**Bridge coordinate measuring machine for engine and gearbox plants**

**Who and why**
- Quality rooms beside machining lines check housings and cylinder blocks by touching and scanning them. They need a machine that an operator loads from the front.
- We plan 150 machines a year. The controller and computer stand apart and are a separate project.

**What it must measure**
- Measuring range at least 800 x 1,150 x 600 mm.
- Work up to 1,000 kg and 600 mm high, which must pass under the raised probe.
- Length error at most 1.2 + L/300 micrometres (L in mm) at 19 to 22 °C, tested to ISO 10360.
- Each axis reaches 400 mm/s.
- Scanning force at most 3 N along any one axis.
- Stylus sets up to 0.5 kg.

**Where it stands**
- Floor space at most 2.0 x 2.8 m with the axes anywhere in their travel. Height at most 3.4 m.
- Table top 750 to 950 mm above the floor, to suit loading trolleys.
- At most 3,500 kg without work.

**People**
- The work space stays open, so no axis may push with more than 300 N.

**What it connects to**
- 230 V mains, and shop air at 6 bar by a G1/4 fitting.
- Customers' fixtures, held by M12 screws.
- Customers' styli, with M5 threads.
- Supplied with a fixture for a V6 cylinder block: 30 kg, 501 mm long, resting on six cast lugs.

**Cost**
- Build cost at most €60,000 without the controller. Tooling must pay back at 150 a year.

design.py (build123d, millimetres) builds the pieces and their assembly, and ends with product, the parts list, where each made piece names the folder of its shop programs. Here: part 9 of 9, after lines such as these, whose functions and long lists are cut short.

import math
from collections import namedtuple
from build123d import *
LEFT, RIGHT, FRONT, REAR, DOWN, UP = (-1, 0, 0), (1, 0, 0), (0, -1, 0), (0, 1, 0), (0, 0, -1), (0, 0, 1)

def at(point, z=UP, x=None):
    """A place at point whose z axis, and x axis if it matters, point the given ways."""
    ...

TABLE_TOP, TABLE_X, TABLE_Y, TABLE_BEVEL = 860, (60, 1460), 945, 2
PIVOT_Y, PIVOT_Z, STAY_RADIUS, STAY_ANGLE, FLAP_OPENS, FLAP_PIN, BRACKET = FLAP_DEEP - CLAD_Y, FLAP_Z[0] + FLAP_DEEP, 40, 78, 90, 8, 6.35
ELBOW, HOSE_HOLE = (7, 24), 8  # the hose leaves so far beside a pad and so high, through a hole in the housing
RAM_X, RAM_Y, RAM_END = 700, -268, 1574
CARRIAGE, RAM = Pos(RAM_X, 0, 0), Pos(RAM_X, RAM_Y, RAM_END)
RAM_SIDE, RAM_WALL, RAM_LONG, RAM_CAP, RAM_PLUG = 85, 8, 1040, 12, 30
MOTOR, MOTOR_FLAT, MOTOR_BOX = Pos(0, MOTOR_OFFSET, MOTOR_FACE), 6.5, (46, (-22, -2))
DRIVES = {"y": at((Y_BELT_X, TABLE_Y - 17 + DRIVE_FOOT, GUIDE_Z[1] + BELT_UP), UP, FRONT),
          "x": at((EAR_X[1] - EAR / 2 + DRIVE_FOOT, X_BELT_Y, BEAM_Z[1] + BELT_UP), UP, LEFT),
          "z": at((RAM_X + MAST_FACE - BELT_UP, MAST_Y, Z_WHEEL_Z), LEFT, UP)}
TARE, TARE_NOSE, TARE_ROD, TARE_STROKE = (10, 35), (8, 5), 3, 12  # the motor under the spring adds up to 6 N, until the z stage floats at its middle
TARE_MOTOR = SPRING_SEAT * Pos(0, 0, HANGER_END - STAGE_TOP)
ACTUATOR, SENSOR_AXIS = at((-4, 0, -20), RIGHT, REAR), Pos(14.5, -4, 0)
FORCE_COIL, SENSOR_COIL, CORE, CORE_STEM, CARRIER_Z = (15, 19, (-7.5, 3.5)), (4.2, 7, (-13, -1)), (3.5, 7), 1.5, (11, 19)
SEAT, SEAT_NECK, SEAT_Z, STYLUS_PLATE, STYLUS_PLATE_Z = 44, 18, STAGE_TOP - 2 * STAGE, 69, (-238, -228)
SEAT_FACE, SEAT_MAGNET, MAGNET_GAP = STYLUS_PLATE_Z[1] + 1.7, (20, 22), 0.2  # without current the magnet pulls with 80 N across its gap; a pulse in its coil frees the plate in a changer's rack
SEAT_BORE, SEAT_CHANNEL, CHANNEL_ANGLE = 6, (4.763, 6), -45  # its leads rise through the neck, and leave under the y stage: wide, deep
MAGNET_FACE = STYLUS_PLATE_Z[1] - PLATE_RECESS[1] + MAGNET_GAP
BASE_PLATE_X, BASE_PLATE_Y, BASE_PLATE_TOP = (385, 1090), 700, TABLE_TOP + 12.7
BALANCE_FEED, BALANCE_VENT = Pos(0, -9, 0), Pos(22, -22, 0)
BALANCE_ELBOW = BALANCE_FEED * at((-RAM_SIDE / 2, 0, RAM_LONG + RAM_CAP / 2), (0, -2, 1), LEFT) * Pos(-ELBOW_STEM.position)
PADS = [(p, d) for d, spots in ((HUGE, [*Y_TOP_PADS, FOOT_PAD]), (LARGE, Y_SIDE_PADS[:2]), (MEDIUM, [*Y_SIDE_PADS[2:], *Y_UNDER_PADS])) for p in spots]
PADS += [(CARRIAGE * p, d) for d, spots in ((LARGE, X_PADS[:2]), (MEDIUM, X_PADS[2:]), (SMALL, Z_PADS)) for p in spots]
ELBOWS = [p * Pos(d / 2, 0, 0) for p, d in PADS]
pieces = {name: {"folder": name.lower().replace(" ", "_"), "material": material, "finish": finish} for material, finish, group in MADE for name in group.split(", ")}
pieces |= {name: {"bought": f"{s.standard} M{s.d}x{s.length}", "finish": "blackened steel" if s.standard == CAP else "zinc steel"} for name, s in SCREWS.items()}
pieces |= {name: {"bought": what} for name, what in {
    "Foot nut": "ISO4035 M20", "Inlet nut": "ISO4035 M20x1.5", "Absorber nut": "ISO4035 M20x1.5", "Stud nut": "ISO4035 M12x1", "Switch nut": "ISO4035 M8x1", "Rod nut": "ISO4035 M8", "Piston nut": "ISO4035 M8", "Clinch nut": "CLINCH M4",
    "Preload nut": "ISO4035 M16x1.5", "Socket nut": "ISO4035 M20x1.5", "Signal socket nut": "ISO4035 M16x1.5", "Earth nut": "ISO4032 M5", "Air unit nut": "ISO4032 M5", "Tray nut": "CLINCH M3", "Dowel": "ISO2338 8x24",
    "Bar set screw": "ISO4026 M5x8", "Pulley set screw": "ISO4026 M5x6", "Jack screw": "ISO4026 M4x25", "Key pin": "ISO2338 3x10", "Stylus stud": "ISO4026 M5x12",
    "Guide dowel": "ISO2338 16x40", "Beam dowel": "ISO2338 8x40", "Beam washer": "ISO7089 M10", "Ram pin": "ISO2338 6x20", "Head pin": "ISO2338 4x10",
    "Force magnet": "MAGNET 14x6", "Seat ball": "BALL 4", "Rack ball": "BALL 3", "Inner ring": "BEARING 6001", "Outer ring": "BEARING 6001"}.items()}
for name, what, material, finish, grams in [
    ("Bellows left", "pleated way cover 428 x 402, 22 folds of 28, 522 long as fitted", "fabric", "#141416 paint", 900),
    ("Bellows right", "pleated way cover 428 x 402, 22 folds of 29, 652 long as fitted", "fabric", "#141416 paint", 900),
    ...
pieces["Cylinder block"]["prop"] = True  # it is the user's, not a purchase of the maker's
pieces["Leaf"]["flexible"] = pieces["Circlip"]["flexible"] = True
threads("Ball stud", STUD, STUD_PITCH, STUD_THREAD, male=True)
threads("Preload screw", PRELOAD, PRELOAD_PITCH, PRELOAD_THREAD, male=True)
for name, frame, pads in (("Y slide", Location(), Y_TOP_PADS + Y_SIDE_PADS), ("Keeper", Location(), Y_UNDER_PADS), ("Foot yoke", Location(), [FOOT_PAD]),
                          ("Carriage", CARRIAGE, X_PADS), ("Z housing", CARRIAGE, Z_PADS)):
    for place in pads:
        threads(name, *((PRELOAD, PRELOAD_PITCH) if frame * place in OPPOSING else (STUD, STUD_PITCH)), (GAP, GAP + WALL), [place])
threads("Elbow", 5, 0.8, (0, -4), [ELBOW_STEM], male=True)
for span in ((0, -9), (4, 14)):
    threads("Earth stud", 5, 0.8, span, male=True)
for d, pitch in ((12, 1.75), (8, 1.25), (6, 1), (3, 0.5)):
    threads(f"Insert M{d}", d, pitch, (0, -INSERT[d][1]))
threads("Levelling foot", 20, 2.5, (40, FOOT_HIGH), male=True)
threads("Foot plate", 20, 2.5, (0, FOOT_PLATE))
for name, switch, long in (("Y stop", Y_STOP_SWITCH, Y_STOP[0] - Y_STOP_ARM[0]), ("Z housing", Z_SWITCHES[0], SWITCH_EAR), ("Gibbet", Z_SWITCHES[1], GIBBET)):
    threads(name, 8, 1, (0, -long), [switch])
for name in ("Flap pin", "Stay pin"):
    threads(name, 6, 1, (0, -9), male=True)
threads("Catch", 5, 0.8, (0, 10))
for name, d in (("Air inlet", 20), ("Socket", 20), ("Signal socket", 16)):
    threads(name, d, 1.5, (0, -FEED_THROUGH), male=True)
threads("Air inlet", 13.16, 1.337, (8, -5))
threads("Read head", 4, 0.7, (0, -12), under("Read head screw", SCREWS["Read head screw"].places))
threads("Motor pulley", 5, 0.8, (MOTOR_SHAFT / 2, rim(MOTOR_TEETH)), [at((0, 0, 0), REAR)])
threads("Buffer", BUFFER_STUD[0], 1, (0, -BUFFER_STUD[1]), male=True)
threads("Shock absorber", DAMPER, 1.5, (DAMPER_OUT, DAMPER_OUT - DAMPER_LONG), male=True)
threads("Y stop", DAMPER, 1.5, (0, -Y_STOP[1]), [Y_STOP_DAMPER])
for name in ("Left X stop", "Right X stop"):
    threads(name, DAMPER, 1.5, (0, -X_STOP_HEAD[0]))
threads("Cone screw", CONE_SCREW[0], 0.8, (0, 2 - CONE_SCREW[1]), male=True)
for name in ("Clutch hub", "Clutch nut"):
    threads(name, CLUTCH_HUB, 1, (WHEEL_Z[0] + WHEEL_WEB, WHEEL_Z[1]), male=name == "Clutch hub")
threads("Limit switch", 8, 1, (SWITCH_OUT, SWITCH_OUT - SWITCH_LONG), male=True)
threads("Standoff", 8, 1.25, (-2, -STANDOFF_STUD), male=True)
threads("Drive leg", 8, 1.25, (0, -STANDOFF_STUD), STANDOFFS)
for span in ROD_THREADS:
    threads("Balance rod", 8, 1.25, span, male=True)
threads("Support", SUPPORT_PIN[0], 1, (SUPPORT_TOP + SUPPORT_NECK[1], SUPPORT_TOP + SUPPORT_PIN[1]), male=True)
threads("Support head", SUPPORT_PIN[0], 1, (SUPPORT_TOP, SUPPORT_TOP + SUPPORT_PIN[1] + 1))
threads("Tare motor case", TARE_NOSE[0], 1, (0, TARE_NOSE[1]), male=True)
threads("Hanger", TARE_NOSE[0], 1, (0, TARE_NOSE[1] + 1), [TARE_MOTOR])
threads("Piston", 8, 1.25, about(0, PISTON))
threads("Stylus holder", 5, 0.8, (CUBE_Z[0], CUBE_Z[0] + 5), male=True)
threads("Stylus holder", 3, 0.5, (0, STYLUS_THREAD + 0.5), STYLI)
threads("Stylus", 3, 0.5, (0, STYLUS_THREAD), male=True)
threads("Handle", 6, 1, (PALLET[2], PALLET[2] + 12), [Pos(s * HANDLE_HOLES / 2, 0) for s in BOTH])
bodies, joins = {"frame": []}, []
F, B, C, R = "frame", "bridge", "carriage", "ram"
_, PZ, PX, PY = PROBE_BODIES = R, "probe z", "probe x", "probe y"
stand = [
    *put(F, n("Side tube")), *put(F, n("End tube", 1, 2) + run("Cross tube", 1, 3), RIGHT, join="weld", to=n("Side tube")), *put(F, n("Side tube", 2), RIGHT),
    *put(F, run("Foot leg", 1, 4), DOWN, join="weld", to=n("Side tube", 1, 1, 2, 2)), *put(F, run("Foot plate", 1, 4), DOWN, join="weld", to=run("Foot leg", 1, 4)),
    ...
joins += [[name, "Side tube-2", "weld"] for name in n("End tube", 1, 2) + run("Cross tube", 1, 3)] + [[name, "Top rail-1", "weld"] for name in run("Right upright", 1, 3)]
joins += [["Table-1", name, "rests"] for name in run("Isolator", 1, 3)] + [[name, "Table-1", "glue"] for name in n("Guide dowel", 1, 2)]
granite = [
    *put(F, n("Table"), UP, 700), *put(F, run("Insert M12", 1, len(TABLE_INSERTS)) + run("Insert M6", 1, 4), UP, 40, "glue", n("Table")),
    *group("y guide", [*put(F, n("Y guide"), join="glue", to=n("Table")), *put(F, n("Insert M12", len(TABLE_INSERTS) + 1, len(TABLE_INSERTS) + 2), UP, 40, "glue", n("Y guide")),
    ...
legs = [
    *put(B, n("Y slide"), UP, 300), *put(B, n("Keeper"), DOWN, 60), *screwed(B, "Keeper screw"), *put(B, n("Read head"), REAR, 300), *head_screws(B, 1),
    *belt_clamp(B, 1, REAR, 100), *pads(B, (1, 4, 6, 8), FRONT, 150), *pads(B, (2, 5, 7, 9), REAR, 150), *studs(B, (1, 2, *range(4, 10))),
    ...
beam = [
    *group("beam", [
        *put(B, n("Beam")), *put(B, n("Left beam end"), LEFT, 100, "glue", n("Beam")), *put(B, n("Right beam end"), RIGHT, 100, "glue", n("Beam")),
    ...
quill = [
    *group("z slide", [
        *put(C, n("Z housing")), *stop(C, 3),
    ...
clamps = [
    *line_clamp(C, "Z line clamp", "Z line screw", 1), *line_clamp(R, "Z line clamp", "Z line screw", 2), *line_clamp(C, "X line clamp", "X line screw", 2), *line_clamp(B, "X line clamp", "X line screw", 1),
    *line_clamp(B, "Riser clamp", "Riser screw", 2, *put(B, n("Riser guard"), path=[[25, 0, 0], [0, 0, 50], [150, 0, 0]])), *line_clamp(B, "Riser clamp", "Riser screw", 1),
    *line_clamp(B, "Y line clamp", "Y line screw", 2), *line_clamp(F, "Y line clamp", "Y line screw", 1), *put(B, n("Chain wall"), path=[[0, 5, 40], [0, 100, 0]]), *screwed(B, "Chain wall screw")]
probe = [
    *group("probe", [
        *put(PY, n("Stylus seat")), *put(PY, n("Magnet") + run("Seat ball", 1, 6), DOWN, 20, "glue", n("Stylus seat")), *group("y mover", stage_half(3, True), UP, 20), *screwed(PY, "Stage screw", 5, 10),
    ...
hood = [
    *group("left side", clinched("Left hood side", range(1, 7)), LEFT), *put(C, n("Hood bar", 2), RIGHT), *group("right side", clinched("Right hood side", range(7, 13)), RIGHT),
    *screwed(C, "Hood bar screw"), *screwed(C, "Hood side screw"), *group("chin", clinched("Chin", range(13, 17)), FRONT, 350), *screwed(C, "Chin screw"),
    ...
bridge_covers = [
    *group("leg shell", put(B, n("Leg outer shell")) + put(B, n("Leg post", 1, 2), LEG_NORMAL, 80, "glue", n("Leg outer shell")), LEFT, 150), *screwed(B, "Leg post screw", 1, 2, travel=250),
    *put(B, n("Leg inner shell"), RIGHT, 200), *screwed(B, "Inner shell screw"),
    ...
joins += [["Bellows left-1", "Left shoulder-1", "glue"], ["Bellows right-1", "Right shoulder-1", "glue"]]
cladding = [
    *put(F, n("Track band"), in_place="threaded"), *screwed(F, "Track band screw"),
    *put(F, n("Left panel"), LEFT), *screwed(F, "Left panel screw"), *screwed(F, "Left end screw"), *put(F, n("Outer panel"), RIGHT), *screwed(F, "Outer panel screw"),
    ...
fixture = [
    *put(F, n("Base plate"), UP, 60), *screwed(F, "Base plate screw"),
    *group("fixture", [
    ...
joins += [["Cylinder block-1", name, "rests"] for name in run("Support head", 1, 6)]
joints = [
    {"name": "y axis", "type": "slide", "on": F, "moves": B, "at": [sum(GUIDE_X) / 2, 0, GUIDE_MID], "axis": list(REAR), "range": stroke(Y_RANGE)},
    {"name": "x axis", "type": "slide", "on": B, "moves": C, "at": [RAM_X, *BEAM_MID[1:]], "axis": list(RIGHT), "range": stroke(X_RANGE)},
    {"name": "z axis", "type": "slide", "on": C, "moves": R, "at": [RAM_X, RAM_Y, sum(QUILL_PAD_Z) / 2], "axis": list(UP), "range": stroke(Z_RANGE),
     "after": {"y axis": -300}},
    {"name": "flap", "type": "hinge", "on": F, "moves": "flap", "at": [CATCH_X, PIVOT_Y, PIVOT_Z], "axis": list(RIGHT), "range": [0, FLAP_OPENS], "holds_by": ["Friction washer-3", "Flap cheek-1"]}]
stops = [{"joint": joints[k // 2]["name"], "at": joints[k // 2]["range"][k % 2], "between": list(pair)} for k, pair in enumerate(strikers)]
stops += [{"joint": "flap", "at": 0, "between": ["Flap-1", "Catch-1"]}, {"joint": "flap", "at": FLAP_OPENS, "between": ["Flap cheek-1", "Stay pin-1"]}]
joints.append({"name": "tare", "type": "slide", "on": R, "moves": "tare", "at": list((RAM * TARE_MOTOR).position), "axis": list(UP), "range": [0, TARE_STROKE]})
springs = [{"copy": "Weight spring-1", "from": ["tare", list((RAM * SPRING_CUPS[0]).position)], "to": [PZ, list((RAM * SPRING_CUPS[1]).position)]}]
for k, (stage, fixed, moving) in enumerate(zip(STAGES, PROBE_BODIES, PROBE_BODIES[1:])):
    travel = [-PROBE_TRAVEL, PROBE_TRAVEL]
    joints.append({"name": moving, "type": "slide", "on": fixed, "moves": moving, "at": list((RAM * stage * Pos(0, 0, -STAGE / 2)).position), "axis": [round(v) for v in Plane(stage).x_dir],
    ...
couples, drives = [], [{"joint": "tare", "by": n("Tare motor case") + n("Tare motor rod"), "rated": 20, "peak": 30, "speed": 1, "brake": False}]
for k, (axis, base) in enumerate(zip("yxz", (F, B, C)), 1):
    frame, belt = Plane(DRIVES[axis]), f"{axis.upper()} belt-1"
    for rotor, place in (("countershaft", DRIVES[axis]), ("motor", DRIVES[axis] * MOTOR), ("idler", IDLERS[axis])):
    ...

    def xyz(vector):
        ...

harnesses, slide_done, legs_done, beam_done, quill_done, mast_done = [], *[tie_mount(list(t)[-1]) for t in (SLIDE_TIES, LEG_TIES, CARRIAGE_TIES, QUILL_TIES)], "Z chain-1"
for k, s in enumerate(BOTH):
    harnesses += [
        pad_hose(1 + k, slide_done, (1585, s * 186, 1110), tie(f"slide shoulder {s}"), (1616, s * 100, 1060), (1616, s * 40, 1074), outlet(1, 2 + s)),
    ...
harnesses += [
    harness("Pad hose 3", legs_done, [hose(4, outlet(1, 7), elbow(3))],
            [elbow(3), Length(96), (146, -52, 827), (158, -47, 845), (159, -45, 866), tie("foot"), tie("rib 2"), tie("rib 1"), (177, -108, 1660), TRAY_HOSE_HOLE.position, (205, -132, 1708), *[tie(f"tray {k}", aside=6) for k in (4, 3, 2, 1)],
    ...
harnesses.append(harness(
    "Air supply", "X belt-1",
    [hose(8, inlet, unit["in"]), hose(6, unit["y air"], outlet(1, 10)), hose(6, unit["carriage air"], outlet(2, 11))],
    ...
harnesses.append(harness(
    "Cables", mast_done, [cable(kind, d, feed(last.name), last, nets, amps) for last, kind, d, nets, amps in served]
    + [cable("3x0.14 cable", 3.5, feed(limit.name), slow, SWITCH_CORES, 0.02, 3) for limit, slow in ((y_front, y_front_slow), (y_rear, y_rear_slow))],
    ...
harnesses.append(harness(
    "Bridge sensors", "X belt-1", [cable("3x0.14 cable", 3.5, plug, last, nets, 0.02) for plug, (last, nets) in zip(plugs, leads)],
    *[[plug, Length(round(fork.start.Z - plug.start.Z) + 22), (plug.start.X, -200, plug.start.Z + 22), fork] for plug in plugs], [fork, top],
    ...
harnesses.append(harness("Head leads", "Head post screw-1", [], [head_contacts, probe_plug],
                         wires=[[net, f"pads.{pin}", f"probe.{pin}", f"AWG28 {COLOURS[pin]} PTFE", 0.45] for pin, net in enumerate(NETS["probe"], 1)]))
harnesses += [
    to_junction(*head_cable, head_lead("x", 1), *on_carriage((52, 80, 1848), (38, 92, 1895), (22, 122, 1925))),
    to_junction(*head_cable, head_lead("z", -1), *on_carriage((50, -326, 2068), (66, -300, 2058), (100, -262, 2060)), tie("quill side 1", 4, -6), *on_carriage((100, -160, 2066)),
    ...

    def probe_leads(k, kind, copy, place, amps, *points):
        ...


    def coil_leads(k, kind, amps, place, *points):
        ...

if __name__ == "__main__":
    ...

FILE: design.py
    force_lead, sensor_start = Rot(0, 0, 30) * at((FORCE_COIL[1] / 2, 0, FORCE_COIL[2][1] - 0.2), (3, 0, 1), REAR), SENSOR_AXIS * at((sum(SENSOR_COIL[:2]) / 4, 0, SENSOR_COIL[2][1]), UP, REAR)
    for k, (force_way, sensor_way) in enumerate((([(19, 9.5, 6.5), (26, 10, 1)], [(20, -4, 4.5)]), ([(14.5, 8, 6.5), (16, 5, 18), (12.5, 3, 26)], [(19.5, -4, 8), (19.5, -4, 19), (14, -4, 26)]),
                                                 ([(16, 9.5, 6), (23, 12, 6)], [(19, -7, 4.5), (26, -8, 5)])), 1):
        harnesses += [coil_leads(k, "force", 0.13, force_lead, *force_way), coil_leads(k, "sensor", 0.05, sensor_start, *sensor_way)]
    tare_lead = RAM * TARE_MOTOR * at((TARE[0] / 2, 0, 3 - TARE[1]), RIGHT, UP)
    harnesses.append(probe_leads(1, "tare", "Tare motor case-1", tare_lead, 0.06, tare_lead.position + (14, -1, 0)))
    channel = RAM * Rot(0, 0, CHANNEL_ANGLE) * Pos(0, 0, SEAT_Z - SEAT_CHANNEL[1] / 2)
    harnesses.append(probe_leads(1, "release", "Magnet-1", RAM * Pos(0, 0, MAGNET_FACE + SEAT_MAGNET[1]), 0.36,
                                 *[(channel * Pos(r, 0, z)).position for r, z in ((0, -7), (1.5, -1.5), (7, 0), (18, 0), (30, -1), (34, 8))]))

    motor_face = [round(v, 3) for v in (DRIVES["y"] * MOTOR).position]
    product = {
        "name": "Bridge coordinate measuring machine 900 x 1300 x 700",
        "yearly": 150,
        "pieces": pieces,
        "bodies": bodies,
        "joins": joins,
        "joints": joints,
        "stops": stops,
        "springs": springs,
        "couples": couples,
        "drives": drives,
        "harnesses": harnesses,
        # Supplies, all through the port plate at the rear; the controller, with isolator, fuses, drives and stop button, stands apart:
        #   230 V, 3 x 2.8 A (8.4 A peak) from three servo drives: Y, X and Z motor, each by a screened 4-core cable and an encoder cable
        #   24 V, 1 A: Z brake 0.3 A, in the Z motor's cable; shut-off valve and pressure switch; Y limit and slow switches, by a plug for each end; those of X, by the distributor;
        #     junction board 0.2 A, which feeds the Z limit switches and makes 5 V for the X and Z read heads and the probe's board with its six coils, its tare motor and its magnet
        #   5 V, 0.1 A: Y read head;  1 mA: the scales' three temperature sensors
        #   Air, 6 bar, 55 l/min: 5 bar to the 28 pads; 2.7 bar to the counterbalance
        "slings": [["Bellows left-1", B, C], ["Bellows right-1", B, C], ["Top band-1", F, B], ["Gaiter-1", R, PY]],  # covers that fold or roll up between two bodies; they carry nothing and never come taut
        "carries": [{"on": ["Table-1"], "newtons": 11800}],
        "tools": [{"on": "Table-1", "at": [sum(BASE_PLATE_X) / 2, 0, TABLE_TOP], "payload_kg": 1200},
                  {"on": "Stylus plate-1", "at": [RAM_X, RAM_Y, RAM_END + STYLUS_PLATE_Z[0]], "payload_kg": 0.6}],
        "order": stand + granite + legs + beam + quill + clamps + probe + hood + bridge_covers + cladding + fixture,

        "show": [{"move": {"z axis": -72}, "seconds": 0.7}, {"move": {"z axis": -72.4, "probe z": 0.2, "probe x": -0.2}, "seconds": 0.2},
                 {"move": {"y axis": 400, "probe y": -0.1}, "seconds": 1.3, "steady": True}, {"move": {"z axis": 300, "probe z": 0, "probe x": 0, "probe y": 0}, "seconds": 0.9},
                 {"move": {"y axis": 600, "x axis": 450}, "seconds": 1}, {"move": {"y axis": -600, "x axis": -380}, "seconds": 2.4}, {"move": {"z axis": -350}, "seconds": 1.3},
                 {"move": {"z axis": 0}, "seconds": 0.8}, {"move": {"y axis": 0, "x axis": 0}, "seconds": 1.2}, {"move": {"flap": FLAP_OPENS}, "seconds": 0.8}, {"move": {"flap": 0}, "seconds": 0.8}],
        "spec": {
            "size": [1720, 2440, 3052],
            "grams": 3000000,
            "volts": 230, "watts": 1500,
            "flows": [{"of": "air", "bar": 5, "in": xyz((ELBOWS[0] * Pos(ELBOW[0], 0, ELBOW[1] - 2)).position), "out": xyz((PADS[0][0] * Pos(0, 0, 1)).position), "bore": 0.2},
                      {"of": "air", "bar": 2.7, "in": xyz((RAM * BALANCE_ELBOW * Pos(ELBOW[0], 0, ELBOW[1] - 2)).position), "out": xyz((RAM * BALANCE_FEED * Pos(0, 0, RAM_LONG - 2)).position), "bore": 2}],
            "loads": [{"in": "Balance tube-1", "bar": 4}, {"on": "Stylus-1", "newtons": 1, "way": list(UP)}],
            "mates": [["Motor plate-1", "servo 60 input", motor_face, list(DOWN)],
                      ["Air inlet-1", "G1/4 port"], ["Insert M12-1", "M12"], ["Stylus plate-1", "M5"]],
        },
    }
